Hi, we want to bid for the next round of inspection vehicles that water utilities and harbour authorities buy by tender. For that we need our own small ducted underwater thruster, about 4,000 a year. The tender sheet asks for a 60 mm propeller and a 24 V rating at no more than 290 W. Thrust is to be 39 N ahead and 36 N astern, measured on a full six-cell pack (25.2 V) with the guards off. It has to be IP68 and work at 300 m, in fresh water and in the sea. Both ends need guards that keep a 12 mm ball away from the blades. Crews rinse these on the quay, so one person with a screwdriver must be able to get the turning parts out while the duct stays on the vehicle.

The vehicle is fixed, so fit that. Its bracket has holes for four M3 screws, 15 mm across by 25 mm along the thrust line, and one M5 in the middle. The speed controller sits in the dry hull: three-phase, sensorless, reversing, 30 A. The cable enters through a gland for 5 to 6 mm and needs at least 0.8 m. Keep the thruster within 100 mm long and 90 mm across, bracket face included and cable excluded, and below 300 g with its cable.

Tenders are won on price, so parts and labour must stay under 60 euros. We're a small moulding and turning shop. Our moulds can have one side action each, no more, and assembly is two people at a bench with hand tools. Can you work out a design?

The designer's answer:

## What the tender sheet turns into

A 60 mm propeller with a 29.6 mm hub sweeps π(30² − 14.8²) = 2,140 mm². For 39 N the water must pass at √(39 / (1,025 × 0.00214)) = 4.2 m/s, and the ideal power is 39 × 4.2 / 2 = 82 W. A real small propeller needs more than twice that. I aim for 0.2 N m at about 9,150 rpm, which is 192 W at the shaft.

The load cases are 39 N ahead, 36 N astern, 0.3 N m peak torque and 3 MPa of water pressure.

## Main choices

| Question | Taken | Rejected, and why |
|---|---|---|
| Keeping water out | Flooded motor; only windings, joints and magnets sealed | Dry can with a shaft seal: 3 MPa on a 5 mm shaft pushes with 59 N, more than the thrust, and the seal drags and wears |
| Motor type | Outer rotor inside the propeller's hub | Inner rotor in the same 26.4 mm: at 6.5 mm radius it needs 43 kPa of magnetic shear for 0.2 N m; the outer rotor, at 10 mm, needs 18 kPa |
| Thrust bearing | Ball bearing | Plain flange: 0.66 MPa at 3.6 m/s, and its wear would use up the gap behind the bell |
| Motor metal | Stainless steel | Aluminium is a third of the weight, but beside steel screws in the sea it corrodes at the first scratch; 300 g leaves room for steel |
| Vehicle mount | Pad on the duct | Bracket on the motor: it would cross the inlet flow |

## A motor that fits a 29.6 mm hub

From the outside in there are the plastic hub, a 26.4 mm steel ring, 1.3 mm magnets, a 0.7 mm magnetic gap and a 20 mm stator. Of the gap, 0.25 mm is resin on the stator, 0.15 mm is resin on the magnets and 0.3 mm is water.

The stator has nine teeth and the rotor twelve magnets. Each tooth carries 13 turns of 0.5 mm wire. I estimate 545 rpm/V, so 0.0175 N m/A, and 0.2 N m takes 11.5 A.

A phase has 39 turns of about 45 mm, or 0.16 ohm. Two phases lose 2 × 0.16 × 11.5² = 42 W. At 59 A/mm² the copper depends on water cooling, so the thruster must not run loaded in air. Its temperature under water is still to be worked out.

Torque goes from the magnets, which sit in slots of the bell, to the bell, two pegs and the propeller. The shaft carries hardly any of it.

## Blades that push both ways

Two broad blades have almost no camber, because astern thrust must nearly equal ahead thrust. Pitch falls from 40 mm at the hub to 26 mm at the tip. At 25 mm radius it is 33 mm, so the blade advances 5.0 m/s at 9,150 rpm against water at 4.2 m/s.

The duct's throat is 61.6 mm. That leaves 0.8 mm at the tips, and 0.7 mm at three flat lands.

## From propeller to bracket

Ahead, the shaft's shoulder pushes the ball bearing's inner ring, and the outer ring pushes the motor mount's floor. Astern, a screw in the shaft's tail pulls the inner ring, and the outer ring bears on a shoulder of the motor base. The load is 15 % of the bearing's static rating of about 260 N. A plastic bush guides the shaft's front end and takes no thrust.

Three arms carry the mount in the duct, 13 N each. At the cup an arm is 4.7 mm wide and, square to its slope, 5.9 mm deep: 13 × 18.6 / 16 mm³ = 15 MPa. PC yields near 60 MPa, but fatigue under reversing thrust, at the 1.5 mm root fillets, must be calculated before release. Ahead, the arms' screws hold them in their pockets; astern, the pockets' round ends back the screws up.

The bracket face lies 39.5 mm from the axis, so thrust tips the pad with 1.54 N m. Over 25 mm and two screws that is 31 N for each M3 insert.

## Guards without screws

With two vanes between neighbouring struts, a ball of nearly 15 mm would pass. Four vanes, 26° apart, stop anything over 10.2 mm at the outlet. At the inlet the limit is about 9 mm. The outlet guard snaps on the struts. The inlet guard is shut in between mount and duct.

## Pieces, materials and processes

At 4,000 a year and 60 euros, the shaped plastic pieces have to be mouldings. With one side action per mould, the duct's goes to the mounting pad and the mount's to the cable well. The radial screw holes are therefore drilled in jigs.

| Piece | Material | Process | What it asks of the shape |
|---|---|---|---|
| Duct | PC | moulded, drilled | cores meet at the throat |
| Two guards | PC | moulded | vanes thickest at the parting line |
| Motor mount | PC | moulded, drilled, tapped | arms widest at the parting line |
| Nose cap | PC | moulded | straight pull |
| Propeller | PBT-GF30 | moulded | parting along the blades' chord |
| Nut, base, bell, shaft | stainless steel 316 | turned; nut, base and bell milled; shaft ground | seats of base and bell cut in one chucking |
| Rotor ring | stainless steel 430 | turned from tube, coated | plain tube |
| 49 stator sheets | electrical steel M270-35A | stamped | flatted bore |

Bought in are the magnets, a 694 zirconia bearing, the bush, M3 × 8 countersunk screws, the shaft screw, threaded inserts, wire, crimps, resin and cable.

## Cable and wet wiring

The 5.5 mm cable enters a resin-filled well on the mount, which grips 8 mm of its jacket and buries three crimped joints. Below them each lead passes 3 mm of resin into the flooded wiring chamber. The leads run unbroken round a hollow post to splices potted in the motor base. No joint lies in water.

Water enters by notches in the nose cap, passes the ball bearing and leaves by a cross hole in the base.

## Assembly and rinsing

1. Bake, coat and wind the stator; bond it on the base, splice the leads and pot.
2. Fit bush and ball bearing, screw the base into the mount, then joint and pot the cable.
3. Build the rotor, slide it in and drive the shaft screw through the post.
4. Add inlet guard, propeller, nut, duct with its three screws, outlet guard and cap.

For rinsing, three duct screws free the motor, which leaves through the inlet while the duct stays on its bracket. The cap is levered off, the shaft screw comes out through the post, and the rotor slides free with its propeller. That screw needs fresh threadlocker afterwards.

## Check against the brief

| Target | Verdict |
|---|---|
| 39 N ahead, 36 N astern | To be tested. Estimate 40 and 37 N at 25.2 V, guards off: a thin margin |
| 24 V, 290 W | To be tested; at most 24 × 11.5 = 276 W at rated torque |
| 60 mm propeller | Met: 2 × 30 mm |
| 300 m, IP68 | To be tested; there is no air space to crush, but the resin must bond without voids. In the sea the 430 ring pits if its coat fails: soak it in salt water too |
| 12 mm ball | Met: 10.2 mm at the outlet, about 9 mm at the inlet |
| 100 mm long, 90 mm across | Met: 87.5 mm, and 77.3 mm with the pad |
| Under 300 g | Estimate 245 g with cable, to be weighed |
| Bracket, gland, cable | Bracket and gland met: inserts on 15 × 25 mm, 5.5 mm cable. Length still to be ordered: 900 mm, of which the model shows only the first 28 mm |
| Rotor out with a screwdriver | Depends on the vehicle: four screws and the cap, but two of the duct's screws are driven from the bracket's side, 60° off the pad's normal, and need room for the driver there, 68 mm off centre at the bracket's face: please send the vehicle's outline |
| 60 euros | Not costed; price parts and labour before the bid. Served by mouldings with at most one side action, bar-turned metal and no shaft seal |
| 30 A sensorless controller | Current met: 0.3 / 0.0175 = 17 A at peak torque; starting and reversing to be tested |
| Two people, hand tools | Missed for the stator, which needs an oven and a vacuum pump: buy it in potted, or add them |

Trade-offs, and what they leave open:
- The guards cost some thrust in use.
- Stator, mount and cable are replaced as one, because their joints are potted.
- The duct's wall is about 6 mm thick at the throat, so it cools slowly in the mould and may sink. This stays open: calculate the sink before the mould is cut.
- The rotor ring is only 1.2 mm thick and runs near magnetic saturation, because the hub leaves no more room. The 11.5 A therefore needs a field calculation.

design.py (build123d, millimetres) builds the pieces and their assembly, and ends with product, the parts list, where each made piece names the folder of its shop programs. Its other words: bodies: what moves as one, the first standing still; joins: how the copies of a body hold; joints: a tree, each at 0 in the pose drawn; cables: drawn only; order: each copy with the way it comes from, and how far; show: about six seconds of the product at work; stands: false if it is held, hung or bolted down; mounted: what a wall, door or bench holds; in_place: wound, tied or threaded where it sits; yearly: how many are made in a year; spec: the ratings, loads, sizes and flows of such a product; drives: what moves each axis. Part 1 of 2:

FILE: design.py
import math
from functools import cache

from build123d import *


# Flooded, direct-drive ducted thruster. Every piece is built about its own Z axis, which points from the
# outlet to the inlet; its +X is the side of the mounting pad and the cable, and its +Y is up.
# A name that ends in _AT is a station along the axis, measured from the duct's outlet face.

ARM_COUNT, ARM_START = 3, 60  # struts, arms, clips and radial screws
DRAFT, FIT_DRAFT = math.tan(math.radians(1)), math.tan(math.radians(0.6))
PLAY = 0.1  # a side, between mouldings that nest

# Screws: DIN 965 M3 with bare threads, tightened to 0.15 N m: about 110 N each, and 7 MPa on a countersink.
# The four in the motor's steel take a drop of a weak, plastic-safe threadlocker.
SCREW_D, SCREW_PITCH, SCREW_LENGTH = 3, 0.5, 8
SCREW_HEAD_D, SCREW_HEAD_H = 5.6, 1.65
SCREW_CLEAR_D, TAP_DRILL_D = 3.4, 2.5
SCREW_AT = 33  # plane of the three radial screws: datum of the mount and the inlet guard
SCREW_HEAD_R = 37.5

# Duct: profiles are (radius, station)
DUCT_LENGTH, DUCT_R, LIP_RADIUS = 37.5, 37.8, 0.3
THROAT_R, THROAT_AT = 30.8, 23.5
DUCT_OUTSIDE = [(35, 0), (35.2, 9), (36.1, 18.5), (37.55, 29)]
DIFFUSER = [(34.1, 0), (32.3, 4.8), (31.3, 11), (THROAT_R, THROAT_AT)]
BELL_MOUTH = [(THROAT_R, THROAT_AT), (31.9, 31), (34.2, 35.3), (36.7, DUCT_LENGTH)]
STRUT_CHORD, STRUT_WIDEST = 5.8, 3.5
STRUT_LEVELS = [(0, 0.6, 5.8), (1.8, 1.05, 6.45), (STRUT_WIDEST, 1.25, 6.7), (5, 0.95, 6.4), (STRUT_CHORD, 0.4, 5.9)]  # z, half thickness, ring radius
STRUT_ROOT_FILLET = 1.5
RING_INSIDE = [(5, 0), (4.85, STRUT_WIDEST), (5.1, STRUT_CHORD)]
LAND_HALF, LAND_TOE, LAND_TOP = 2.65, 33.6, 30.4  # the flat land behind each strut
CATCH_TOP, CATCH_EDGE, CATCH_ROOF = 28.8, 0.6, 0.5  # ledge for the outlet guard's barbs
ARM_SEAT = 33.6  # floor of the pocket for an arm's end

# Vehicle face: 4 x M3 on 15 x 25 with an M5 in the middle
PAD_TOP, PAD_AT = 39.5, 20
PAD_PITCH_ALONG, PAD_PITCH_ACROSS = 25, 15
PAD_WALL, PAD_FOOT = 2.2, 32.5
M3_INSERT_D, M3_INSERT_L, M3_BOSS_D = 4, 4, 7.5
M5_INSERT_D, M5_INSERT_L, M5_BOSS_D = 6, 6, 11
INSERT_RUNOUT = 1

# Outlet guard, on the duct's datum
GUARD_DEPTH, GUARD_PARTING = 4.8, 3.3
GUARD_RIM_OUTSIDE = [(33.8, 0), (32.9, 2.4), (32.2, GUARD_DEPTH)]
GUARD_RIM_INSIDE = [(32.75, 0), (31, GUARD_PARTING), (31.05, GUARD_DEPTH)]
DOME_R, DOME_HEIGHT, DOME_WALL = 14.6, 16.3, 2.4
DOME_NOTCH_MOUTH, DOME_NOTCH_END, DOME_NOTCH_DEPTH = 3.8, 1.9, 5.4
GUARD_VANE_LEVELS = [(0, 0.4, 14.3), (GUARD_PARTING, 0.7, DOME_R), (GUARD_DEPTH, 0.45, 14.55)]  # z, half thickness, dome radius
GUARD_VANE_ANGLES, GUARD_ROOT_FILLET = (21, 47, 73, 99), 1.2  # from a strut
CLIP_HALF, CLIP_GAP_HALF, CLIP_INNER, CLIP_OUTER = 4.7, 2.75, 28.7, 32.8
CLIP_TOP, CLIP_UNDERSIDE, CLIP_TIP, CLIP_CORNER = -2.2, -0.3, 5.3, 2.4
BARB, BARB_RETURN = 0.5, 55  # 0.4 over the ledge: a thumb on its bridge puts a clip on with about 70 N, and it holds about 60

# Inlet guard, on the plane of the radial screws
INLET_BORE_R = 15.1
INLET_FRONT = [(INLET_BORE_R, 8.1), (18, 6.5), (27.3, -0.6), (29.2, -1.7), (37, -2.3)]
INLET_BACK = [(36.5, 4.8), (33.5, 5.7), (18, 10), (16.3, 10.6), (INLET_BORE_R + 0.1, 11.3)]
INLET_RIM_INSIDE = [(30.8, -1.2), (31.4, 1.3), (33.2, 3.9), (35.5, 5.1)]
INLET_RIDGE = [(16.7, INLET_FRONT[0][1]), INLET_RIM_INSIDE[0]]  # the thickest line of each vane
INLET_VANE_ANGLES = (27, 49, 71, 93)  # from an arm
INLET_VANE = (0.75, 0.8, 0.35, 0.3)  # half thickness at root and rim, relief toward front and back
INLET_CHANNEL = (3.5, 3.9, 0.35, 0.2)  # the same for the wide rib that covers an arm
INLET_WINDOW_FROM, INLET_SLOT_FROM = 19, 26.1

# Motor mount, on the plane of the radial screws
MOUTH_AT, FLOOR_AT, CABLE_AT, CAP_AT = 35, 45.5, 55, 61.5
CUP_MOUTH_R, CUP_R, CUP_REAR_R, CUP_WIDEST = 14.6, 15, 14.45, 12.4
CUP_SEAT_R, CUP_CHAMBER_R, CUP_FLOOR = 13.3, 11.8, 3.5
ARM_HALF, ARM_FILLET = 2.35, 1.5
ARM_ROWS = [(12, 14.5, 4.9), (26.3, 4.5, 4.9), (27.2, 0.5, 8.3), (28, 0, 8.2), (36, 0, 2.6)]  # radius, z of the widest line, tail
ARM_THREAD, ARM_TAP_DEPTH, ARM_DRILL_DEPTH = 5, 5.5, 9.1  # the hole drains through the arm's foot
MOTOR_SCREW_PITCH = 12
RECESS_D, RECESS_DEPTH = 9.4, 2  # the floor round it bears on the ball bearing's outer ring
WINDOW_D = 5.3  # takes the motor's plug of resin with its leads, and so clocks the motor
WATERWAY_WIDTH, WATERWAY_R = 3, 7.8  # from the flooded chamber to the ball bearing
POST_FOOT_D, POST_D, POST_BORE, POST_GRIP = 10.4, 9.15, 6, 7  # carries the cap; a driver reaches the shaft's screw through it
POST_RIB_WIDTH, POST_PRESS = 1.2, 0.1  # the cap is pushed on over these ribs, and water passes between them
POST_RIB_SPREAD = 45  # between the ribs of each of two opposite pairs: tube and post spring oval, and grip at a low stress
SPOUT_D, SPOUT_TOP, SPOUT_BORE, SPOUT_DEPTH = 10.6, 29, 7.8, 15  # potting well for the joints and the cable's end
SEAL_D, SEAL_LENGTH, SEAL_WALL = 5, 3, 1.2  # the well's narrow end: the joints stop on its step, and resin seals the leads below them

# Nose cap: the profiles are the poles of Bezier curves
CAP_OUTSIDE = [(CUP_REAR_R, 0), (13.6, 5.8), (7, 13), (0, 13)]
CAP_INSIDE = [(12.3, 1.5), (10.6, 6.3), (5.6, 11.3), (0, 11.3)]
CAP_LIP_R, CAP_LIP_LEAN, CAP_STEP = 13.35, 0.2, 1.5
CAP_TUBE_D, CAP_TUBE_BORE, CAP_RIB = 11.7, 9.55, 1.1
CAP_LUG_WIDTH, CAP_NOTCH_D, CAP_NOTCH_PITCH = 8.6, 2.2, 4.1

# Propeller
PROP_AT, PROP_R, BLADE_COUNT = 6.8, 30, 2
HUB_LENGTH, HUB_R, HUB_FLOOR, HUB_CORNER = 27.5, 14.8, 2, 2
BLADE_Z = 13.8
BLADE_ROWS = [(11.5, 5.2, 2.75, 2.4), (31, 8.7, 1.1, 1.1)]  # radius, half width, half rise, thickness
BLADE_CAMBER = 0.03  # of the thickness: nearly the same thrust both ways
PEG_D, PEG_LENGTH, FLUSH_D = 2.9, 2.2, 3  # drive pegs and flushing holes
BELL_HOLE_R, BELL_HOLE_COUNT = 8.5, 4
NUT_LENGTH, NUT_TIP_D, NUT_CONE_D = 11, 7.4, 7.9
NUT_FLATS, NUT_CORNERS_D, NUT_HEX_LENGTH = 8, 8.7, 3  # an 8 mm deep socket or spanner passes over the cone
NUT_RELIEF_D, NUT_RELIEF_DEPTH = 3.4, 4

# Motor: 9 teeth, 12 magnets, 13 turns of 0.5 wire a tooth in star, for about 545 rpm/V
TEETH, POLES = 9, 12
BASE_D, BASE_FACE_D, BASE_FLANGE, BASE_CONE = 25.4, 21.6, 10.5, 2
TUBE_D, TUBE_SHOULDER_D, TUBE_SHOULDER, TUBE_PROUD = 8, 10, 2.35, 2.5
TUBE_FLAT = 3.7  # from the axis; it clocks the sheets and takes the torque
BASE_TAP_DEPTH, BASE_DRILL_DEPTH = 5.5, 7
LEAD_HOLE_D, LEAD_HOLE_R, LEAD_PLUG = 5, 8.8, 2.5
DRAIN_D, DRAIN_DEPTH = 2.5, 7  # cross hole between the two bearings, behind the mounting face
BUSH_BORE, BUSH_OD, BUSH_LENGTH, BUSH_FLANGE_D, BUSH_FLANGE = 5, 6, 6, 10, 0.5  # guides the shaft and takes no thrust
BEARING_BORE, BEARING_D, BEARING_WIDTH = 4, 11, 4  # 694, C0 about 260 N: it takes the thrust both ways
INNER_RING_D, OUTER_RING_BORE, BALL_D, BALL_COUNT, BEARING_EDGE = 6.4, 9, 1.6, 8, 0.2
BEARING_RELIEF = 0.6
STATOR_D, SHEET, SHEET_COUNT, GLUE_GAP = 20, 0.35, 49, 0.04
SHEET_VARNISH = 0.01  # bonding varnish; the stack is made up to its length, within half a sheet
YOKE_R, TOOTH_WIDTH, SHOE_R, SHOE_WIDTH = 5.4, 2.2, 9.3, 4.4  # slim shoes keep the inductance low; coated, a slot opens 2 for the winding needle
INSULATION = 0.1
COIL_BUILD_IN, COIL_BUILD_OUT = 0.7, 1.6  # layers of 6, 5 and 2 turns, 0.57 over the enamel
STATOR_SKIN = 0.25  # insulation and resin over the teeth
RING_D, RING_BORE_D, RING_LENGTH, RING_COAT, RING_LEAD_IN = 26.4, 24, 24.5, 0.1, 0.5
MAGNET_T, MAGNET_LENGTH, MAGNET_WIDTH, MAGNET_SKIN = 1.3, 18, 4.9, 0.15
MAGNET_SLOT, MAGNET_SLOT_DEPTH = 5, 1.5  # in the bell's skirt: they space the magnets and take their torque
BELL_RIM, BELL_PLATE, BELL_SKIRT_BORE = 1, 2.8, 21.8
PILOT_D, PILOT_LENGTH, PILOT_PLAY = 6, HUB_FLOOR - 0.3, 0.15  # shorter than the hub's floor, so that the nut clamps the propeller
SHAFT_D, SEAT_D, PRESS = 4.97, 3.5, 0.02
TAIL_D, TAIL_LENGTH = BEARING_BORE - 0.01, BEARING_WIDTH - 0.2  # slides in the inner ring, which the shaft's screw clamps
TAIL_SCREW_D, TAIL_SCREW_PITCH, TAIL_SCREW_LENGTH, TAIL_SCREW_HEAD_D, TAIL_SCREW_HEAD_H = 2.5, 0.45, 6, 5, 2.1  # ISO 7045
TAIL_TAP_DRILL_D, TAIL_TAP_DEPTH, TAIL_DRILL_DEPTH = 2.05, 7, 8.5
BREAK = 0.3  # lead-in chamfers

# Wiring
CABLE_D, JACKET_END, CABLE_END, LEAD_D, WIRE_D = 5.5, 21, 49, 1.5, 0.5
SPLICE_D, SPLICE_LENGTH, SPLICE_CIRCLE_R = 2.1, 5, 1.25
LOOP_R, LOOPS_AT = 9.5, (60.5, 58, 55.5)  # the leads go the long way round the post: slack to make the joints outside the well, and to change the ball bearing
JOINT_D, JOINT_LENGTH, CORE_CIRCLE_R = 2.4, 6, 1.5
LINK_LANES = [(5.45, 1.05), (5.45, 1.65), (6.05, 1.65)]  # radius, and distance from the stack, of each phase's links

AXIS_HEIGHT = DUCT_R
SHEET_PITCH = SHEET + SHEET_VARNISH
STACK = SHEET_PITCH * SHEET_COUNT - SHEET_VARNISH
FLANGE_AT = FLOOR_AT - BASE_FLANGE
STACK_AT = FLANGE_AT - TUBE_SHOULDER - STACK
TUBE_AT = STACK_AT - TUBE_PROUD
BEARING_AT = FLOOR_AT - BEARING_WIDTH
BELL_AT = PROP_AT + HUB_FLOOR
SHOULDER_AT = BELL_AT + BELL_PLATE
RING_AT = BELL_AT + BELL_RIM
MAGNET_AT = STACK_AT + (STACK - MAGNET_LENGTH) / 2
TIP_AT = PROP_AT - NUT_LENGTH
SEAT_LENGTH = SHOULDER_AT - BELL_AT + PILOT_LENGTH
THREAD_LENGTH = NUT_LENGTH - 2
SPLICE_AT = FLANGE_AT + 1.5
JOINT_FROM = SPOUT_TOP - SPOUT_DEPTH
SEAL_BOSS_FROM = JOINT_FROM - SEAL_LENGTH - SEAL_WALL
LEAD_BEND = 3 * LEAD_D
SPLICES = [Vector(SPLICE_CIRCLE_R, 0).rotate(Axis.Z, angle) + (0, LEAD_HOLE_R) for angle in (30, 270, 150)]
CORES = [Vector(CORE_CIRCLE_R, 0).rotate(Axis.Z, angle) for angle in (30, 270, 150)]  # seen down the cable's well
PHASE_ANGLES = [90 + 360 / TEETH * k for k in (-1, 0, 1)]  # the first coil of each phase lies near the leads' hole
ARM_ANGLES = [ARM_START + 360 / ARM_COUNT * k for k in range(ARM_COUNT)]
MOTOR_SCREWS = [(x * MOTOR_SCREW_PITCH / 2, y * MOTOR_SCREW_PITCH / 2) for x, y in ((1, 1), (-1, 1), (-1, -1), (1, -1))]
PAD_CORNERS = [(y * PAD_PITCH_ACROSS / 2, z * PAD_PITCH_ALONG / 2) for y in (-1, 1) for z in (-1, 1)]
BOTTOM = (Align.CENTER, Align.CENTER, Align.MIN)
TOP = (Align.CENTER, Align.CENTER, Align.MAX)


def polar(radius, angle):
    return Vector(radius, 0, 0).rotate(Axis.Z, angle)


def shifted(points, dr=0.0, dz=0.0):
    return [(r + dr, z + dz) for r, z in points]


def turned(*points):
    """A solid of revolution about Z through (radius, z) corners."""
    with BuildPart() as body:
        with BuildSketch(Plane.XZ):
            with BuildLine():
                Polyline(*points, close=True)
            make_face()
        revolve(axis=Axis.Z)
    return body.part


def blade_plan(z, half, hub_r, tip_r, blend):
    """Plan of a radial blade at height z that runs into a round hub with a fillet on each side."""
    x = math.sqrt((hub_r + 0.8 * blend) ** 2 - (half + blend) ** 2)
    foot = Vector(x, half + blend).normalized() * (hub_r - 0.2 * blend)
    with BuildSketch(Plane.XY.offset(z)) as plan:
        with BuildLine():
            Polyline((x, half), (tip_r, half), (tip_r, -half), (x, -half))
            TangentArc((x, half), foot, tangent=(-1, 0))
            TangentArc((x, -half), (foot.X, -foot.Y), tangent=(-1, 0))
            Polyline(foot, (hub_r - 0.6, 0), (foot.X, -foot.Y))
        make_face()
    return plan.sketch


def bell_mouth(dr=0.0, dz=0.0):
    return Spline(*shifted(BELL_MOUTH, dr, dz), tangents=((0.05, 1), (1, 0.65)))


@cache
def mouth_room():
    """The room that the duct's bell mouth leaves for the inlet guard and the arms, on their datum."""
    (r0, z0), *_, (r1, z1) = shifted(BELL_MOUTH, -PLAY, -SCREW_AT)
    with BuildPart() as room:
        with BuildSketch(Plane.XZ):
            with BuildLine():
                bell_mouth(-PLAY, -SCREW_AT)
                Polyline((r1, z1), (r1, 40), (0, 40), (0, z0), (r0, z0))
            make_face()
        revolve(axis=Axis.Z)
    return room.part.rotate(Axis.Z, 10)


def pad_plane(x):
    return Plane(origin=(x, 0, PAD_AT), x_dir=(0, 1, 0), z_dir=(1, 0, 0))


@cache
def duct_wall():
    with BuildPart() as wall:
        with BuildSketch(Plane.XZ) as section:
            with BuildLine():
                Spline(*DUCT_OUTSIDE, tangents=((0.015, 1), (0.14, 1)))
                Polyline(DUCT_OUTSIDE[-1], (DUCT_R, DUCT_LENGTH), BELL_MOUTH[-1])
                bell_mouth()
                Spline(*DIFFUSER, tangents=((-0.5, 1), (-0.02, 1)))
                Line(DIFFUSER[0], DUCT_OUTSIDE[0])
            make_face()
            fillet(section.vertices().sort_by(Axis.X)[-1], LIP_RADIUS)
        revolve(axis=Axis.Z)
    return wall.part.rotate(Axis.Z, 30)


@cache
def mounting_pad():
    """Five insert bosses inside a rim, tied by crossed ribs."""
    height = PAD_TOP - PAD_FOOT
    with BuildPart() as pad:
        with BuildSketch(pad_plane(PAD_TOP)):
            RectangleRounded(PAD_PITCH_ACROSS + M3_BOSS_D, PAD_PITCH_ALONG + M3_BOSS_D, M3_BOSS_D / 2)
        extrude(amount=-height, taper=-1)
        with BuildSketch(pad_plane(PAD_TOP)) as pockets:
            Rectangle(PAD_PITCH_ACROSS + M3_BOSS_D - 2 * PAD_WALL, PAD_PITCH_ALONG + M3_BOSS_D - 2 * PAD_WALL)
            with Locations(*PAD_CORNERS):
                Rectangle(M3_BOSS_D, M3_BOSS_D, mode=Mode.SUBTRACT)
            Rectangle(M5_BOSS_D, M5_BOSS_D, mode=Mode.SUBTRACT)
            for way in (-1, 1):
                Rectangle(PAD_PITCH_ALONG, PAD_WALL, rotation=way * math.degrees(math.atan2(PAD_PITCH_ALONG, PAD_PITCH_ACROSS)), mode=Mode.SUBTRACT)
        extrude(pockets.sketch, amount=-height, taper=1, mode=Mode.SUBTRACT)
        add(turned((0, 0), *shifted(DUCT_OUTSIDE, -0.6), (DUCT_R - 0.6, DUCT_LENGTH), (0, DUCT_LENGTH)), rotation=(0, 0, 180), mode=Mode.SUBTRACT)
    return pad.part


@cache
def strut():
    """One strut along +X, with the land that runs from its root to the throat."""
    with BuildPart() as piece:
        loft([blade_plan(z, half, ring_r, 34.3, STRUT_ROOT_FILLET) for z, half, ring_r in STRUT_LEVELS])
        with BuildPart(mode=Mode.PRIVATE) as land:
            with BuildSketch(Plane.XZ):
                Polygon((LAND_TOE, 0), (34.5, 0), (34.5, THROAT_AT - 0.2), (THROAT_R, THROAT_AT - 0.2), (LAND_TOP, STRUT_WIDEST),
                        (CATCH_TOP, STRUT_WIDEST), (CATCH_TOP, STRUT_WIDEST - CATCH_EDGE), align=None)
            extrude(amount=2 * LAND_HALF, both=True)
            with BuildSketch(Plane.YZ):
                foot, head = LAND_HALF - STRUT_WIDEST * DRAFT, LAND_HALF + (THROAT_AT - STRUT_WIDEST) * DRAFT
                Polygon((-foot, 0), (foot, 0), (head, THROAT_AT), (-head, THROAT_AT), align=None)
            extrude(amount=DUCT_R, mode=Mode.INTERSECT)
        add(land.part)
        with BuildSketch(Plane.YZ.offset(CATCH_TOP)):  # the ledge's roof, which the barbs lie flat on
            ridge = LAND_HALF - CATCH_ROOF * math.tan(math.radians(BARB_RETURN))
            Polygon((-LAND_HALF, STRUT_WIDEST), (LAND_HALF, STRUT_WIDEST), (ridge, STRUT_WIDEST + CATCH_ROOF), (-ridge, STRUT_WIDEST + CATCH_ROOF), align=None)
        extrude(amount=THROAT_R - CATCH_TOP)
    return piece.part


@cache
def arm_pocket():
    """Seat for an arm's end in the bell mouth, along +X and on the plane of the screws."""
    half = ARM_HALF + PLAY
    with BuildPart() as pocket:
        with BuildSketch(Plane.YZ.offset(THROAT_R - 2)):
            with BuildLine():
                ThreePointArc((-half, 0), (0, -half), (half, 0))
                Polyline((half, 0), (half + 5 * DRAFT, 5), (-half - 5 * DRAFT, 5), (-half, 0))
            make_face()
        extrude(amount=8)
        split(bisect_by=Plane(origin=(ARM_SEAT, 0, 0), z_dir=(-1, 0, DRAFT)))
    return pocket.part


def countersink(depth):
    """Clearance hole for an M3 countersunk screw whose head's top lies on z = 0."""
    cone_top, r = SCREW_HEAD_D / 2 + SCREW_HEAD_H - (SCREW_HEAD_D - SCREW_D) / 2, SCREW_CLEAR_D / 2
    rim = SCREW_HEAD_D / 2 + 0.15
    return turned((0, 1), (rim, 1), (rim, rim - cone_top), (r, r - cone_top), (r, -depth), (0, -depth))


def drilled(d, depth):
    """A blind hole that goes down from z = 0 and ends in a 118 degree point."""
    return turned((0, 1), (d / 2, 1), (d / 2, -depth), (0, -depth - d / 2 / math.tan(math.radians(59))))


def tapped(tap_depth, drill_depth):
    with BuildPart() as hole:
        add(drilled(TAP_DRILL_D, drill_depth))
        add(turned((0, 1), (SCREW_D / 2, 1), (SCREW_D / 2, -tap_depth), (0, -tap_depth)))
    return hole.part


def radial(angle, radius, z=0.0):
    """A frame on the circumference whose Z points outward and whose X points along the axis."""
    return Plane(origin=polar(radius, angle) + (0, 0, z), x_dir=(0, 0, 1), z_dir=polar(1, angle)).location


@cache
def duct_blank():
    """The duct as it leaves the mould."""
    with BuildPart() as duct:
        with BuildSketch(Plane.XZ):  # ring that the struts meet in; it surrounds the propeller nut
            with BuildLine():
                barrel = Spline(*[(r, z) for z, _, r in STRUT_LEVELS])
                bore = Spline(*RING_INSIDE, tangents=((-0.08, 1), (0, 1), (0.22, 1)))
                Line(barrel @ 0, bore @ 0)
                Line(barrel @ 1, bore @ 1)
            make_face()
        revolve(axis=Axis.Z)
        with PolarLocations(0, ARM_COUNT, ARM_START):
            add(strut())
        add(duct_wall())
        add(mounting_pad())
        with Locations((0, 0, SCREW_AT)), PolarLocations(0, ARM_COUNT, ARM_START):
            add(arm_pocket(), mode=Mode.SUBTRACT)
        with Locations(pad_plane(PAD_TOP)):
            Cylinder(M5_INSERT_D / 2, M5_INSERT_L + INSERT_RUNOUT, align=TOP, mode=Mode.SUBTRACT)
            with Locations(*PAD_CORNERS):
                Cylinder(M3_INSERT_D / 2, M3_INSERT_L + INSERT_RUNOUT, align=TOP, mode=Mode.SUBTRACT)
    return duct.part


@cache
def make_duct():
    with BuildPart() as duct:
        add(duct_blank())
        with Locations(*[radial(angle, SCREW_HEAD_R, SCREW_AT) for angle in ARM_ANGLES]):
            add(countersink(SCREW_HEAD_R - ARM_SEAT + 0.2), mode=Mode.SUBTRACT)
    return duct.part


def barb_z(y):
    """Height of a barb's return ramp, which lies just behind the roof of the duct's ledge."""
    return STRUT_WIDEST + PLAY + (LAND_HALF - y) / math.tan(math.radians(BARB_RETURN))


@cache
def bridge_relief():
    """The bridge's inner face stands back from the prongs, so that the mould reaches the barbs."""
    inner, outer = CLIP_GAP_HALF - BARB, CLIP_GAP_HALF + 0.1
    with BuildPart() as relief:
        with BuildSketch(Plane.YZ.offset(CLIP_INNER - 1)):
            half = [(outer + 0.1, CLIP_TOP - 1), (outer, barb_z(outer)), (inner, barb_z(inner))]
            Polygon(*half, *[(-y, z) for y, z in reversed(half)], align=None)
        extrude(amount=LAND_TOP - CLIP_INNER + 1)
    return relief.part


@cache
def clip_gap():
    """The way that a strut's root takes through the outlet guard's rim, between two barbs."""
    inner, start = CLIP_GAP_HALF - BARB, Plane.YZ.offset(CLIP_INNER - 1)
    foot, crest = barb_z(CLIP_GAP_HALF + 0.1) - 0.1, barb_z(inner) + 0.15
    with BuildPart() as gap:
        with BuildSketch(start):
            half = [(CLIP_GAP_HALF, CLIP_UNDERSIDE), (CLIP_GAP_HALF + 0.08, GUARD_DEPTH - 0.5), (CLIP_GAP_HALF + 0.8, CLIP_TIP + 0.5)]
            Polygon(*half, *[(-y, z) for y, z in reversed(half)], align=None)
        extrude(amount=8)
        with BuildSketch(start):
            Polygon((inner, foot), (CLIP_HALF, foot), (CLIP_HALF, CLIP_TIP), (CLIP_GAP_HALF, CLIP_TIP), (inner, crest), align=None)
            mirror(about=Plane.YZ)
        extrude(amount=LAND_TOP - PLAY - CLIP_INNER + 1, mode=Mode.SUBTRACT)
        add(bridge_relief())
    return gap.part


@cache
def clip():
    """The bridge that carries the rim across a strut, and its two prongs."""
    with BuildPart() as bow:
        with BuildSketch(Plane.YZ.offset(CLIP_OUTER)) as face:
            half = [(CLIP_HALF - 0.15, CLIP_TOP), (CLIP_HALF, GUARD_PARTING), (CLIP_HALF - 0.5, CLIP_TIP + 0.5)]
            Polygon(*half, *[(-y, z) for y, z in reversed(half)], align=None)
            fillet(face.vertices().group_by(Axis.Y)[0], CLIP_CORNER)
        extrude(amount=5, dir=(-1, 0, 0))
        fillet(bow.edges().group_by(Axis.X)[-1].filter_by_position(Axis.Z, CLIP_TOP, GUARD_DEPTH), 1.3)
    with BuildPart() as piece:
        with BuildSketch(Plane.XZ):
            Polygon((CLIP_INNER + 0.1, -0.8), (30.5, CLIP_TOP - 0.5), (CLIP_OUTER + 1, CLIP_TOP - 0.5), (CLIP_OUTER + 0.4, 0.3), (31.7, GUARD_PARTING + 0.7),
                    (30.8, CLIP_TIP), (CLIP_INNER + 0.7, CLIP_TIP), (CLIP_INNER + 0.05, CLIP_TIP - 0.8), (CLIP_INNER, GUARD_PARTING), align=None)
        extrude(amount=CLIP_HALF + 1, both=True)
        add(bow.part, mode=Mode.INTERSECT)
    return piece.part


@cache
def outlet_guard_blank():
    """The outlet guard before the gaps for the struts are cut."""
    with BuildPart() as guard:
        with BuildSketch(Plane.XZ):
            with BuildLine():  # dome
                EllipticalCenterArc((0, GUARD_PARTING), DOME_R, DOME_HEIGHT, start_angle=-90, arc_size=90)
                Polyline((DOME_R, GUARD_PARTING), (DOME_R - 0.05, GUARD_DEPTH), (0, GUARD_DEPTH), (0, GUARD_PARTING - DOME_HEIGHT))
            make_face()
            with BuildLine():  # rim, which lies in the duct's diffuser
                ThreePointArc(*GUARD_RIM_OUTSIDE)
                Polyline(GUARD_RIM_OUTSIDE[0], *GUARD_RIM_INSIDE, GUARD_RIM_OUTSIDE[-1])
            make_face()
        revolve(axis=Axis.Z)
        with BuildPart(mode=Mode.PRIVATE) as vane:
            loft([blade_plan(z, half, dome_r, 33.2 - z / 3, GUARD_ROOT_FILLET) for z, half, dome_r in GUARD_VANE_LEVELS], ruled=True)
        for angle in GUARD_VANE_ANGLES:
            with PolarLocations(0, ARM_COUNT, ARM_START + angle):
                add(vane.part)
        with PolarLocations(0, ARM_COUNT, ARM_START):
            add(clip())
        with BuildSketch(Plane.XZ):  # hollow of the dome
            with BuildLine():
                hollow = EllipticalCenterArc((0, GUARD_DEPTH + 0.5), DOME_R - DOME_WALL + 0.2, DOME_HEIGHT + GUARD_DEPTH + 0.5 - GUARD_PARTING - DOME_WALL, start_angle=-90, arc_size=90)
                Polyline(hollow @ 1, (0, GUARD_DEPTH + 0.5), hollow @ 0)
            make_face()
        revolve(axis=Axis.Z, mode=Mode.SUBTRACT)
    return guard.part


@cache
def dome_notch():
    end = GUARD_DEPTH - DOME_NOTCH_DEPTH + DOME_NOTCH_END / 2
    with BuildPart() as notch:
        with BuildSketch(Plane.YZ.offset(DOME_R - 4)):
            with BuildLine():
                ThreePointArc((-DOME_NOTCH_END / 2, end - 0.2), (0, end - DOME_NOTCH_END / 2), (DOME_NOTCH_END / 2, end - 0.2))
                Polyline((DOME_NOTCH_END / 2, end - 0.2), (DOME_NOTCH_MOUTH / 2, GUARD_DEPTH + 0.2), (-DOME_NOTCH_MOUTH / 2, GUARD_DEPTH + 0.2), (-DOME_NOTCH_END / 2, end - 0.2))
            make_face()
        extrude(amount=5)
    return notch.part


@cache
def make_outlet_guard():
    with BuildPart() as guard:
        add(outlet_guard_blank())
        with PolarLocations(0, ARM_COUNT, ARM_START):
            add(dome_notch(), mode=Mode.SUBTRACT)
            add(clip_gap(), mode=Mode.SUBTRACT)
    return guard.part


def ridge_z(radius):
    (r0, z0), (r1, z1) = INLET_RIDGE
    return z0 + (z1 - z0) * (radius - r0) / (r1 - r0)


def inlet_window(angle_a, rib_a, angle_b, rib_b):
    """The opening between two ribs of the inlet guard: round at the hub, and narrowest along their ridges."""
    middle, half_angle = (angle_a + angle_b) / 2, math.radians(angle_b - angle_a) / 2
    root, rim = INLET_WINDOW_FROM, DUCT_R
    sections = []
    for lift, relief, nose in ((-2.8, 2, 3), (0, None, 2.6), (12, 3, 3.8)):
        def point(angle, rib, side, radius):
            half = rib[0] + (rib[1] - rib[0]) * (radius - root) / (THROAT_R - root) - (rib[relief] if relief else 0)
            flat = Vector(radius, side * half).rotate(Axis.Z, angle)
            return flat + (0, 0, lift + ridge_z(flat.dot(polar(1, middle)) / math.cos(half_angle)))

        a0, a1, b0, b1 = point(angle_a, rib_a, 1, root), point(angle_a, rib_a, 1, rim), point(angle_b, rib_b, -1, root), point(angle_b, rib_b, -1, rim)
        pull = 1.2 * nose
        sections.append(Wire([Edge.make_line(a1, a0), Edge.make_bezier(a0, a0 + (a0 - a1).normalized() * pull, b0 + (b0 - b1).normalized() * pull, b0),
                              Edge.make_line(b0, b1), Edge.make_line(b1, a1)]))
    return Solid.make_loft(sections, ruled=True)


def arm_section(radius, z, tail):
    with BuildSketch(Plane.YZ.offset(radius)) as section:
        with BuildLine():
            CenterArc((0, z), ARM_HALF, 180, 180)
            EllipticalCenterArc((0, z), ARM_HALF, tail, start_angle=0, arc_size=180)
        make_face()
    return section.sketch


@cache
def arm_channel():
    """The groove in the inlet guard that an arm lies in, and the slot that its end passes."""
    half, back = ARM_HALF + PLAY, 16
    sections = []
    for radius, z, _ in ARM_ROWS[:2]:
        with BuildSketch(Plane.YZ.offset(radius - PLAY)) as section:
            with BuildLine():
                CenterArc((0, z - PLAY), half, 180, 180)
                Polyline((half, z - PLAY), (half + back * FIT_DRAFT, z + back), (-half - back * FIT_DRAFT, z + back), (-half, z - PLAY))
            make_face()
        sections.append(section.sketch)
    with BuildPart() as channel:
        loft(sections, ruled=True)
        with BuildSketch(Plane.YZ.offset(INLET_SLOT_FROM)):
            Polygon((-half - 0.02, -3), (half + 0.02, -3), (half + 0.22, back), (-half - 0.22, back), align=None)
        extrude(amount=DUCT_R - INLET_SLOT_FROM)
    return channel.part


@cache
def inlet_guard_blank():
    """The inlet guard before the channels for the arms are cut."""
    ribs = [(0, INLET_CHANNEL), *[(angle, INLET_VANE) for angle in INLET_VANE_ANGLES], (360 / ARM_COUNT, INLET_CHANNEL)]
    with BuildPart() as guard:
        with BuildSketch(Plane.XZ):
            with BuildLine():
                Polyline(*INLET_FRONT, (INLET_FRONT[-1][0], INLET_BACK[0][1] - 0.15), *INLET_BACK[1:], close=True)
            make_face()
        revolve(axis=Axis.Z)
        for first, second in zip(ribs, ribs[1:]):
            window = inlet_window(*first, *second)
            with PolarLocations(0, ARM_COUNT, ARM_START):
                add(window, mode=Mode.SUBTRACT)
        with BuildSketch(Plane.XZ):  # rim
            with BuildLine():
                Spline(*INLET_RIM_INSIDE, tangents=((0.03, 1), (1, 0.2)))
                Polyline(INLET_RIM_INSIDE[-1], (BELL_MOUTH[-1][0], INLET_BACK[0][1]), (DUCT_R, INLET_BACK[0][1]), (DUCT_R, -2), (INLET_RIM_INSIDE[0][0] + 0.03, -2), INLET_RIM_INSIDE[0])
            make_face()
        revolve(axis=Axis.Z)
        add(mouth_room(), mode=Mode.INTERSECT)
    return guard.part


@cache
def make_inlet_guard():
    with BuildPart() as guard:
        add(inlet_guard_blank())
        with PolarLocations(0, ARM_COUNT, ARM_START):
            add(arm_channel(), mode=Mode.SUBTRACT)
        waist = INLET_FRONT[0][1]
        with PolarLocations(CUP_R - 3.5, ARM_COUNT, ARM_START):  # room for the fillet at each arm's root
            add(turned((0, waist - 1), (4.9, waist - 1), (4.85, waist), (5.9, waist + 4), (0, waist + 4)), rotation=(0, 0, 180), mode=Mode.SUBTRACT)
    return guard.part


@cache
def arm():
    """A swept arm along +X. Its end has a flat for the duct's pocket."""
    with BuildPart() as beyond:
        with Locations((ARM_SEAT + 2, 0, 0)):
            Box(8, 8, 16)
        split(bisect_by=Plane(origin=(ARM_SEAT, 0, 0), z_dir=(1, 0, -DRAFT)))
        add(mouth_room(), mode=Mode.SUBTRACT)
    with BuildPart() as piece:
        loft([arm_section(*row) for row in ARM_ROWS], ruled=True)
        add(beyond.part, mode=Mode.SUBTRACT)
    return piece.part


@cache
def post():
    """The post that the cap's tube is pushed on; its ribs follow the tube's draft."""
    back, mouth = FLOOR_AT + CUP_FLOOR - SCREW_AT, CAP_AT - SCREW_AT + CAP_STEP
    end, crest = mouth + POST_GRIP, (CAP_TUBE_BORE + POST_PRESS) / 2
    with BuildPart() as rib:
        add(turned((0, back), (crest + (mouth - back) * FIT_DRAFT, back), (crest - (POST_GRIP - 1) * FIT_DRAFT, end - 1), (POST_D / 2 - BREAK, end), (0, end)), rotation=(0, 0, 180))
        Box(POST_FOOT_D, POST_RIB_WIDTH, end, align=(Align.MIN, Align.CENTER, Align.MIN), mode=Mode.INTERSECT)
    with BuildPart() as piece:
        add(turned((0, back), (POST_FOOT_D / 2, back), (POST_D / 2, end - POST_GRIP - 1), (POST_D / 2 - POST_GRIP * FIT_DRAFT, end - 0.5), (POST_D / 2 - BREAK, end), (0, end)), rotation=(0, 0, 90))
        for angle in (-POST_RIB_SPREAD / 2, POST_RIB_SPREAD / 2):
            with PolarLocations(0, 2, angle):
                add(rib.part)
    return piece.part


@cache
def waterway():
    """A hole through the mount's floor, and the groove that leads from it to the ball bearing."""
    with BuildPart() as way:
        with BuildSketch(Plane.XY.offset(FLOOR_AT - SCREW_AT)):
            SlotCenterPoint((-WATERWAY_R / 2, 0), (-WATERWAY_R, 0), WATERWAY_WIDTH)
        extrude(amount=RECESS_DEPTH)
        with Locations((-WATERWAY_R, 0, FLOOR_AT - SCREW_AT)):
            Cylinder(WATERWAY_WIDTH / 2, CUP_FLOOR, align=BOTTOM)
    return way.part


@cache
def mount_blank():
    """The motor mount as it leaves the mould."""
    mouth, floor, rear = MOUTH_AT - SCREW_AT, FLOOR_AT - SCREW_AT, CAP_AT - SCREW_AT
    back, spigot = floor + CUP_FLOOR, rear + CAP_STEP - PLAY
    post_end = rear + CAP_STEP + POST_GRIP
    with BuildPart() as mount:
        add(turned((0, mouth), (CUP_MOUTH_R, mouth), (CUP_R, CUP_WIDEST), (CUP_REAR_R, rear), (CAP_LIP_R - PLAY, rear),
                   (CAP_LIP_R - CAP_LIP_LEAN - PLAY, spigot), (0, spigot)), rotation=(0, 0, 90))
        with PolarLocations(0, ARM_COUNT, ARM_START):
            add(arm())
        roots = [e for e in mount.edges(Select.NEW) if e.geom_type == GeomType.BSPLINE and abs(math.hypot((e @ 0.5).X, (e @ 0.5).Y) - CUP_R) < 0.3]
        fillet(roots, ARM_FILLET)
        with Locations(radial(0, SPOUT_TOP, CABLE_AT - SCREW_AT)):
            Cone(SPOUT_D / 2 + (SPOUT_TOP - CUP_CHAMBER_R) * DRAFT, SPOUT_D / 2, SPOUT_TOP - CUP_CHAMBER_R, align=TOP)
        # Motor seat, with the recess that clears the ball bearing's inner ring
        add(turned((0, mouth), (CUP_SEAT_R + 0.35, mouth), (CUP_SEAT_R + 0.2, mouth + 0.4), (CUP_SEAT_R, floor - BASE_CONE), (BASE_D / 2 + PLAY, floor - BASE_CONE),
                   (BASE_FACE_D / 2 + PLAY, floor), (RECESS_D / 2, floor), (RECESS_D / 2 - 0.05, floor + RECESS_DEPTH),
                   (0, floor + RECESS_DEPTH)), mode=Mode.SUBTRACT)
        # Wiring chamber, and the post that stands in it
        add(wiring_chamber(), mode=Mode.SUBTRACT)
        add(post())
        add(turned((0, floor), (POST_BORE / 2 + (post_end - floor) * FIT_DRAFT, floor), (POST_BORE / 2, post_end), (0, post_end)), mode=Mode.SUBTRACT)
        add(waterway(), mode=Mode.SUBTRACT)
        with Locations((0, 0, rear)):  # gaps in the spigot for the cap's lugs
            with PolarLocations(CAP_LIP_R, 2):
                Box(5, CAP_LUG_WIDTH + 2 * PLAY, CAP_STEP, align=BOTTOM, mode=Mode.SUBTRACT)
        with Locations((0, LEAD_HOLE_R, back)):  # window for the leads
            Cylinder(WINDOW_D / 2, CUP_FLOOR + BASE_CONE, align=TOP, mode=Mode.SUBTRACT)
        with Locations(*[(x, y, back - PLAY) for x, y in MOTOR_SCREWS]):
            add(countersink(CUP_FLOOR + 0.5), mode=Mode.SUBTRACT)
        with Locations(radial(0, SPOUT_TOP, CABLE_AT - SCREW_AT)):
            add(spout_well(), mode=Mode.SUBTRACT)
            with Locations(*CORES):  # each lead fills its hole in the well's floor, which so holds the wet resin
                Cylinder((LEAD_D + PLAY) / 2, SPOUT_TOP - SEAL_BOSS_FROM, align=TOP, mode=Mode.SUBTRACT)
    return mount.part


@cache
def wiring_chamber():
    """The room round the post, less the boss that holds the narrow end of the cable's well."""
    back, mouth, half = FLOOR_AT + CUP_FLOOR - SCREW_AT, CAP_AT + CAP_STEP - SCREW_AT, SEAL_D / 2 + SEAL_WALL
    with BuildPart() as chamber:
        add(turned((0, back), (CUP_CHAMBER_R, back), (CUP_CHAMBER_R + 0.2, mouth), (0, mouth)), rotation=(0, 0, 180))
        with BuildSketch(Plane.XY.offset(back)), Locations((SEAL_BOSS_FROM, 0)):
            Rectangle(CUP_R - SEAL_BOSS_FROM, 2 * half, align=(Align.MIN, Align.CENTER))
        extrude(amount=CABLE_AT - SCREW_AT + half - back, taper=1, mode=Mode.SUBTRACT)
    return chamber.part


def spout_well():
    step, floor = -SPOUT_DEPTH, -SPOUT_DEPTH - SEAL_LENGTH
    return turned((0, 0), (SPOUT_BORE / 2, 0), (SPOUT_BORE / 2 + step * DRAFT, step), (SEAL_D / 2, step), (SEAL_D / 2 - SEAL_LENGTH * DRAFT, floor), (0, floor))


@cache
def make_motor_mount():
    with BuildPart() as mount:
        add(mount_blank())
        with Locations(*[radial(angle, ARM_SEAT) for angle in ARM_ANGLES]):
            add(tapped(ARM_TAP_DEPTH, ARM_DRILL_DEPTH), mode=Mode.SUBTRACT)
    return mount.part


@cache
def make_nose_cap():
    bore_r, top = CAP_TUBE_BORE / 2, CAP_INSIDE[-1][1] + 1
    with BuildPart() as room:
        with BuildSketch(Plane.XZ):
            with BuildLine():
                Bezier(*CAP_INSIDE)
                Polyline(CAP_INSIDE[0], (CAP_LIP_R - CAP_LIP_LEAN, CAP_STEP), (CAP_LIP_R, 0), (0, 0), CAP_INSIDE[-1])
            make_face()
        revolve(axis=Axis.Z)
        add(turned((bore_r + BREAK, CAP_STEP), (CAP_TUBE_D / 2, CAP_STEP), (CAP_TUBE_D / 2 + top * DRAFT, top), (bore_r - (top - CAP_STEP) * FIT_DRAFT, top),
                   (bore_r - BREAK * FIT_DRAFT, CAP_STEP + BREAK)), mode=Mode.SUBTRACT)
        with BuildPart(mode=Mode.PRIVATE) as rib:
            with BuildSketch(Plane.YZ.offset(bore_r + 0.5)):
                edge, root = CAP_RIB / 2, CAP_RIB / 2 + (top - CAP_STEP) * FIT_DRAFT
                Polygon((-edge, CAP_STEP), (edge, CAP_STEP), (root, top), (-root, top), align=None)
            extrude(amount=CAP_LIP_R - bore_r - 1)
        with PolarLocations(0, 4):
            add(rib.part, mode=Mode.SUBTRACT)
        with BuildSketch():  # two lugs clock the cap on the mount
            Rectangle(2 * CUP_R, CAP_LUG_WIDTH)
            Circle(CAP_INSIDE[0][0] + 0.1, mode=Mode.SUBTRACT)
        extrude(amount=CAP_STEP, mode=Mode.SUBTRACT)
    with BuildPart() as cap:
        with BuildSketch(Plane.XZ):
            with BuildLine():
                Bezier(*CAP_OUTSIDE)
                Polyline(CAP_OUTSIDE[0], (0, 0), CAP_OUTSIDE[-1])
            make_face()
        revolve(axis=Axis.Z)
        add(room.part, mode=Mode.SUBTRACT)
        with BuildSketch(Plane.YZ):  # the wiring chamber floods and drains through these notches, and a screwdriver lifts the cap by them
            with GridLocations(CAP_NOTCH_PITCH, 0, 2, 1):
                SlotCenterToCenter(0.5, CAP_NOTCH_D, rotation=90)
        extrude(amount=CUP_R, both=True, mode=Mode.SUBTRACT)
    return cap.part


def blade_section(radius, half, rise, thickness):
    """A slightly cambered foil with two round edges, so that it works both ways."""
    poles = ((-1, 0), (-1, 0.7), (0, 1.73), (1, 0.7), (1, 0))
    return Wire([Edge.make_bezier(*[(radius, side * u * half, BLADE_Z + side * u * rise + v * thickness * (side / 2 + BLADE_CAMBER)) for u, v in poles]) for side in (1, -1)])


@cache
def make_propeller():
    bore_r = RING_D / 2 + RING_COAT + PLAY
    with BuildPart() as blade:
        add(Solid.make_loft([blade_section(*row) for row in BLADE_ROWS], ruled=True))
        Cylinder(PROP_R, HUB_LENGTH, align=BOTTOM, rotation=(0, 0, 90), mode=Mode.INTERSECT)
    with BuildPart() as propeller:
        with BuildSketch(Plane.XZ) as hub:
            Polygon((0, 0), (HUB_R - BLADE_Z * FIT_DRAFT, 0), (HUB_R, BLADE_Z), (HUB_R - (HUB_LENGTH - BLADE_Z) * FIT_DRAFT, HUB_LENGTH), (0, HUB_LENGTH), align=None)
            fillet(hub.vertices().group_by(Axis.Y)[0].sort_by(Axis.X)[-1], HUB_CORNER)
        revolve(axis=Axis.Z)
        with PolarLocations(0, BLADE_COUNT, 90):
            add(blade.part)
        mouth_r = bore_r + (HUB_LENGTH - HUB_FLOOR) * FIT_DRAFT
        add(turned((0, 0), ((PILOT_D + PILOT_PLAY) / 2, 0), ((PILOT_D + PILOT_PLAY) / 2, HUB_FLOOR - BREAK), (PILOT_D / 2 + BREAK, HUB_FLOOR), (bore_r, HUB_FLOOR),
                   (mouth_r, HUB_LENGTH - BREAK), (mouth_r + 0.15, HUB_LENGTH), (0, HUB_LENGTH)), mode=Mode.SUBTRACT)
        with PolarLocations(BELL_HOLE_R, 2, 90):
            add(turned((0, HUB_FLOOR), (PEG_D / 2, HUB_FLOOR), (PEG_D / 2, HUB_FLOOR + PEG_LENGTH - BREAK), (PEG_D / 2 - BREAK, HUB_FLOOR + PEG_LENGTH), (0, HUB_FLOOR + PEG_LENGTH)))
        with PolarLocations(BELL_HOLE_R, 2):
            Cylinder(FLUSH_D / 2, HUB_FLOOR, align=BOTTOM, mode=Mode.SUBTRACT)
    return propeller.part


@cache
def make_propeller_nut():
    """Slim nut that runs inside the duct's ring; its tip is on z = 0. It clamps the propeller at 0.3 N m, and a plastic-safe threadlocker keeps it."""
    thread_end, hexagon = NUT_LENGTH - NUT_RELIEF_DEPTH, NUT_LENGTH - NUT_HEX_LENGTH
    with BuildPart() as nut:
        add(turned((SCREW_D / 2, 0), (NUT_TIP_D / 2, 0), (NUT_CONE_D / 2, hexagon - 1), (NUT_CORNERS_D / 2, hexagon), (NUT_CORNERS_D / 2, NUT_LENGTH),
                   (NUT_RELIEF_D / 2, NUT_LENGTH), (NUT_RELIEF_D / 2, thread_end + 0.12), (SCREW_D / 2, thread_end)))
        with BuildSketch():
            RegularPolygon(NUT_FLATS / 2, 6, major_radius=False)
        extrude(amount=NUT_LENGTH, mode=Mode.INTERSECT)
    return nut.part

@cache
def make_motor_base():
    """Flange and bearing tube in one; the face that seats in the mount is on z = 0."""
    seat, end = -BASE_FLANGE - TUBE_SHOULDER, TUBE_AT - FLOOR_AT
    bore, tube, pocket, relief = BUSH_OD / 2, (TUBE_D - GLUE_GAP) / 2, BEARING_D / 2, -BEARING_WIDTH - BEARING_RELIEF
    with BuildPart() as base:
        add(turned((pocket + BREAK, 0), (BASE_FACE_D / 2, 0), (BASE_D / 2, -BASE_CONE), (BASE_D / 2, BREAK - BASE_FLANGE), (BASE_D / 2 - BREAK, -BASE_FLANGE),
                   (TUBE_SHOULDER_D / 2, -BASE_FLANGE), (TUBE_SHOULDER_D / 2, seat), (tube, seat), (tube, end + BREAK), (tube - BREAK, end),
                   (bore + BREAK, end), (bore, end + BREAK), (bore, relief), (RECESS_D / 2, relief), (RECESS_D / 2, -BEARING_WIDTH), (pocket, -BEARING_WIDTH), (pocket, -BREAK)))
        with Locations((TUBE_FLAT, 0, seat)):
            Box(1, TUBE_D, seat - end, align=(Align.MIN, Align.CENTER, Align.MAX), mode=Mode.SUBTRACT)
        with Locations(*MOTOR_SCREWS):
            add(tapped(BASE_TAP_DEPTH, BASE_DRILL_DEPTH), mode=Mode.SUBTRACT)
        with Locations((0, LEAD_HOLE_R)):  # the three sleeved splices lie in this hole, under resin
            Cylinder(LEAD_HOLE_D / 2, BASE_FLANGE, align=TOP, mode=Mode.SUBTRACT)
        with Locations(radial(0, 0, -DRAIN_DEPTH)):  # water that has passed the ball bearing leaves here for the propeller's suction
            Cylinder(DRAIN_D / 2, BASE_D, align=BOTTOM, mode=Mode.SUBTRACT)
    return base.part


def lamination_outline(coat=0.0):
    """Corners of the stator sheet, or of a coat on it, tooth after tooth."""
    yoke, shoe, tooth_half, shoe_half = YOKE_R + coat, SHOE_R - coat, TOOTH_WIDTH / 2 + coat, SHOE_WIDTH / 2 + coat
    half = [(yoke, tooth_half), (shoe, tooth_half), (shoe, shoe_half), (math.sqrt((STATOR_D / 2 + coat) ** 2 - shoe_half ** 2), shoe_half)]
    tooth = [(x, -y) for x, y in half] + half[::-1] + [(yoke, yoke * math.tan(math.pi / TEETH))]
    return [[Vector(p).rotate(Axis.Z, 90 + 360 / TEETH * k) for p in tooth] for k in range(TEETH)]


@cache
def stator_section(coat=0.0):
    teeth = lamination_outline(coat)
    with BuildSketch() as section:
        with BuildLine():
            for tooth, following in zip(teeth, teeth[1:] + teeth[:1]):
                RadiusArc(tooth[3], tooth[4], -STATOR_D / 2 - coat)
                Polyline(*tooth[4:], *following[:4])
        make_face()
    return section.sketch


@cache
def tube_section(gap):
    """The base's tube with its flat, and so much play across it."""
    with BuildSketch() as section:
        Circle((TUBE_D - GLUE_GAP + gap) / 2)
        with Locations((TUBE_FLAT + gap / 2, 0)):
            Rectangle(1, TUBE_D, align=(Align.MIN, Align.CENTER), mode=Mode.SUBTRACT)
    return section.sketch


@cache
def make_lamination():
    with BuildPart() as sheet:
        extrude(stator_section(), amount=SHEET, dir=(0, 0, 1))
        extrude(tube_section(GLUE_GAP), amount=SHEET, mode=Mode.SUBTRACT)
    return sheet.part


@cache
def coated_stack():
    """The stack with its insulation; the ends are bare where the base's shoulder bears."""
    with BuildPart() as stack:
        extrude(stator_section(INSULATION).moved(Pos(0, 0, -INSULATION)), amount=STACK + 2 * INSULATION, dir=(0, 0, 1))
        with Locations((0, 0, -INSULATION), (0, 0, STACK)):
            Cylinder(TUBE_SHOULDER_D / 2 + PLAY, INSULATION, align=BOTTOM, mode=Mode.SUBTRACT)
    return stack.part


@cache
def make_stator_insulation():
    """Epoxy powder, fused on the bonded stack before it is wound."""
    with BuildPart() as coat:
        add(coated_stack())
        extrude(stator_section(), amount=STACK, dir=(0, 0, 1), mode=Mode.SUBTRACT)
    return coat.part


@cache
def coil_outside():
    with BuildPart() as coil:
        for x, build in ((YOKE_R + INSULATION, COIL_BUILD_IN), (SHOE_R - INSULATION, COIL_BUILD_OUT)):
            with BuildSketch(Plane.YZ.offset(x)), Locations((0, STACK / 2)):
                RectangleRounded(TOOTH_WIDTH + 2 * (INSULATION + build), STACK + 2 * (INSULATION + build), build)
        loft(ruled=True)
    return coil.part


@cache
def make_coil():
    with BuildPart() as coil:
        add(coil_outside())
        with Locations((0, 0, STACK / 2)):
            Box(STATOR_D, TOOTH_WIDTH + 2 * INSULATION, STACK + 2 * INSULATION, mode=Mode.SUBTRACT)
    return coil.part


@cache
def make_splice():
    with BuildPart() as sleeve:
        Cylinder(SPLICE_D / 2, SPLICE_LENGTH, align=BOTTOM)
        Cylinder(LEAD_D / 2, SPLICE_LENGTH, align=BOTTOM, mode=Mode.SUBTRACT)
    return sleeve.part


@cache
def make_lead_joint():
    with BuildPart() as sleeve:
        Cylinder(JOINT_D / 2, JOINT_LENGTH, align=BOTTOM)
        Cylinder(LEAD_D / 2, JOINT_LENGTH, align=BOTTOM, mode=Mode.SUBTRACT)
    return sleeve.part


@cache
def make_stator_resin():
    """Epoxy that buries stack, coils and splices, cast under vacuum in a mould that centres on the tube's bore; the stack's first sheet is on z = 0."""
    r, flange, foot = STATOR_D / 2 + STATOR_SKIN, FLANGE_AT - STACK_AT, LEAD_HOLE_R + LEAD_HOLE_D / 2 + 0.2
    with BuildPart() as resin:
        add(turned((0, -TUBE_PROUD), (r - 0.5, -TUBE_PROUD), (r, 0.5 - TUBE_PROUD), (r, flange - 1.6), (foot, flange - 0.6), (foot, flange),
                   (TUBE_SHOULDER_D / 2, flange), (TUBE_SHOULDER_D / 2, STACK), (0, STACK)))
        with Locations((0, LEAD_HOLE_R, flange)):
            Cylinder(LEAD_HOLE_D / 2, BASE_FLANGE + LEAD_PLUG, align=BOTTOM)
        add(coated_stack(), mode=Mode.SUBTRACT)
        extrude(tube_section(0), amount=-TUBE_PROUD, mode=Mode.SUBTRACT)
        with PolarLocations(0, TEETH, 90):
            add(coil_outside(), mode=Mode.SUBTRACT)
        with Locations(*[p + (0, 0, SPLICE_AT - STACK_AT) for p in SPLICES]):
            Cylinder(SPLICE_D / 2, SPLICE_LENGTH, align=BOTTOM, mode=Mode.SUBTRACT)
            Cylinder(LEAD_D / 2, BASE_FLANGE + LEAD_PLUG, align=BOTTOM, mode=Mode.SUBTRACT)
    return resin.part


@cache
def make_cable_resin():
    """Epoxy that fills the mount's well: it seals the leads, buries the three joints, closes the jacket's end between the cores, and grips 8 mm of roughened jacket."""
    with BuildPart() as resin:
        add(spout_well())
        Cylinder(CABLE_D / 2, SPOUT_TOP - JACKET_END, align=TOP, mode=Mode.SUBTRACT)
        with Locations(*CORES):
            Cylinder(LEAD_D / 2, SPOUT_DEPTH + SEAL_LENGTH, align=TOP, mode=Mode.SUBTRACT)
        with Locations(*[p + (0, 0, JOINT_FROM - SPOUT_TOP) for p in CORES]):
            Cylinder(JOINT_D / 2, JOINT_LENGTH, align=BOTTOM, mode=Mode.SUBTRACT)
    return resin.part


@cache
def make_bush():
    with BuildPart() as bush:
        add(turned((BUSH_BORE / 2, BUSH_FLANGE - BUSH_LENGTH), (BUSH_OD / 2 - 0.2, BUSH_FLANGE - BUSH_LENGTH), (BUSH_OD / 2, BUSH_FLANGE - BUSH_LENGTH + 0.5),
                   (BUSH_OD / 2, 0), (BUSH_FLANGE_D / 2, 0), (BUSH_FLANGE_D / 2, BUSH_FLANGE), (BUSH_BORE / 2 + BREAK, BUSH_FLANGE), (BUSH_BORE / 2, BUSH_FLANGE - BREAK)))
    return bush.part


@cache
def make_bearing_inner_ring():
    with BuildPart() as ring:
        Cylinder(INNER_RING_D / 2, BEARING_WIDTH, align=BOTTOM)
        Cylinder(BEARING_BORE / 2, BEARING_WIDTH, align=BOTTOM, mode=Mode.SUBTRACT)
        chamfer(ring.edges().filter_by(GeomType.CIRCLE).group_by(SortBy.RADIUS)[0], BEARING_EDGE)
        with Locations((0, 0, BEARING_WIDTH / 2)):
            Torus((INNER_RING_D + OUTER_RING_BORE) / 4, BALL_D / 2 + 0.01, mode=Mode.SUBTRACT)
    return ring.part


@cache
def make_bearing_outer_ring():
    """With its balls; water passes between them."""
    with BuildPart() as ring:
        Cylinder(BEARING_D / 2, BEARING_WIDTH, align=BOTTOM)
        chamfer(ring.edges().filter_by(GeomType.CIRCLE), BEARING_EDGE)
        Cylinder(OUTER_RING_BORE / 2, BEARING_WIDTH, align=BOTTOM, mode=Mode.SUBTRACT)
        with Locations((0, 0, BEARING_WIDTH / 2)), PolarLocations((INNER_RING_D + OUTER_RING_BORE) / 4, BALL_COUNT, 180 / BALL_COUNT):
            Sphere(BALL_D / 2, rotation=(0, 0, 180))
    return ring.part


@cache
def make_shaft():
    """The shoulder that the bell is pressed against is on z = 0."""
    r, seat, thread, tail = SHAFT_D / 2, (SEAT_D + PRESS) / 2, SCREW_D / 2, TAIL_D / 2
    tip, shoulder = TIP_AT - SHOULDER_AT, BEARING_AT - SHOULDER_AT
    end = shoulder + TAIL_LENGTH
    with BuildPart() as shaft:
        add(turned((0, tip), (thread - 0.4, tip), (thread, tip + 0.4), (thread, -SEAT_LENGTH), (seat, 0.6 - SEAT_LENGTH), (seat, 0), (r, 0), (r, shoulder),
                   (tail, shoulder), (tail, end - BREAK), (tail - BREAK, end), (0, end)))
        with Locations((0, 0, end)):
            add(drilled(TAIL_TAP_DRILL_D, TAIL_DRILL_DEPTH), mode=Mode.SUBTRACT)
            Cylinder(TAIL_SCREW_D / 2, TAIL_TAP_DEPTH, align=TOP, mode=Mode.SUBTRACT)
    return shaft.part


@cache
def make_rotor_bell():
    """Joins ring and shaft; the face that the propeller sits on is on z = 0. The finished rotor is balanced by spot drilling this face."""
    r, spigot, skirt_end = RING_D / 2, (RING_BORE_D - GLUE_GAP) / 2, MAGNET_AT - BELL_AT + MAGNET_SLOT_DEPTH
    with BuildPart() as bell:
        add(turned((SEAT_D / 2, -PILOT_LENGTH), (PILOT_D / 2 - BREAK, -PILOT_LENGTH), (PILOT_D / 2, BREAK - PILOT_LENGTH), (PILOT_D / 2, 0), (r - BREAK, 0), (r, BREAK),
                   (r, BELL_RIM), (spigot, BELL_RIM), (spigot, skirt_end - BREAK), (spigot - BREAK, skirt_end), (BELL_SKIRT_BORE / 2, skirt_end),
                   (BELL_SKIRT_BORE / 2, BELL_PLATE), (SEAT_D / 2 + 0.15, BELL_PLATE), (SEAT_D / 2, BELL_PLATE - 0.15)))
        with Locations((0, 0, skirt_end)), PolarLocations(spigot, POLES):
            Box(MAGNET_SLOT, MAGNET_SLOT, MAGNET_SLOT_DEPTH, align=TOP, mode=Mode.SUBTRACT)
        with PolarLocations(BELL_HOLE_R, BELL_HOLE_COUNT):  # two take the propeller's pegs, two flush the motor
            Cylinder(FLUSH_D / 2, BELL_PLATE, align=BOTTOM, mode=Mode.SUBTRACT)
    return bell.part


@cache
def make_rotor_ring():
    r, bore, mouth = RING_D / 2, RING_BORE_D / 2, RING_BORE_D / 2 + 0.2
    with BuildPart() as ring:
        add(turned((mouth, 0), (r, 0), (r, RING_LENGTH - BREAK), (r - BREAK, RING_LENGTH), (mouth, RING_LENGTH), (bore, RING_LENGTH - RING_LEAD_IN), (bore, RING_LEAD_IN)))
    return ring.part


@cache
def make_magnet():
    """An arc with parallel sides, on +X."""
    with BuildPart() as magnet:
        with BuildSketch():
            Circle((RING_BORE_D - GLUE_GAP) / 2)
            Circle(RING_BORE_D / 2 - MAGNET_T, mode=Mode.SUBTRACT)
            Rectangle(RING_D, MAGNET_WIDTH, align=(Align.MIN, Align.CENTER), mode=Mode.INTERSECT)
        extrude(amount=MAGNET_LENGTH)
    return magnet.part


@cache
def make_rotor_resin():
    """Epoxy that lines the rotor from the bell's plate to behind the magnets, and so shuts in both their ends; their front ends are on z = 0."""
    outer, inner, skirt, plate = RING_BORE_D / 2, RING_BORE_D / 2 - MAGNET_T - MAGNET_SKIN, BELL_SKIRT_BORE / 2, SHOULDER_AT - MAGNET_AT
    with BuildPart() as resin:
        add(turned((inner, plate), (skirt, plate), (skirt, MAGNET_SLOT_DEPTH), (outer, MAGNET_SLOT_DEPTH), (outer, MAGNET_LENGTH + 1.2), (inner, MAGNET_LENGTH + 0.4)))
        with PolarLocations(0, POLES):
            add(make_magnet(), mode=Mode.SUBTRACT)
    return resin.part


def cross_recess(top, half, depth):
    with BuildPart() as recess:
        for plane in (Plane.XZ, Plane.YZ):
            with BuildSketch(plane):
                Polygon((-half, top), (-0.5, top - depth), (0.5, top - depth), (half, top), align=None)
            extrude(amount=BREAK, both=True)
    return recess.part


@cache
def make_screw():
    """DIN 965 M3; the top of its head is on z = 0."""
    rim = SCREW_HEAD_H - (SCREW_HEAD_D - SCREW_D) / 2
    with BuildPart() as screw:
        add(turned((0, 0), (SCREW_HEAD_D / 2, 0), (SCREW_HEAD_D / 2, -rim), (SCREW_D / 2, -SCREW_HEAD_H), (SCREW_D / 2, BREAK - SCREW_LENGTH),
                   (SCREW_D / 2 - BREAK, -SCREW_LENGTH), (0, -SCREW_LENGTH)))
        add(cross_recess(0, 1.6, 1.7), mode=Mode.SUBTRACT)
    return screw.part
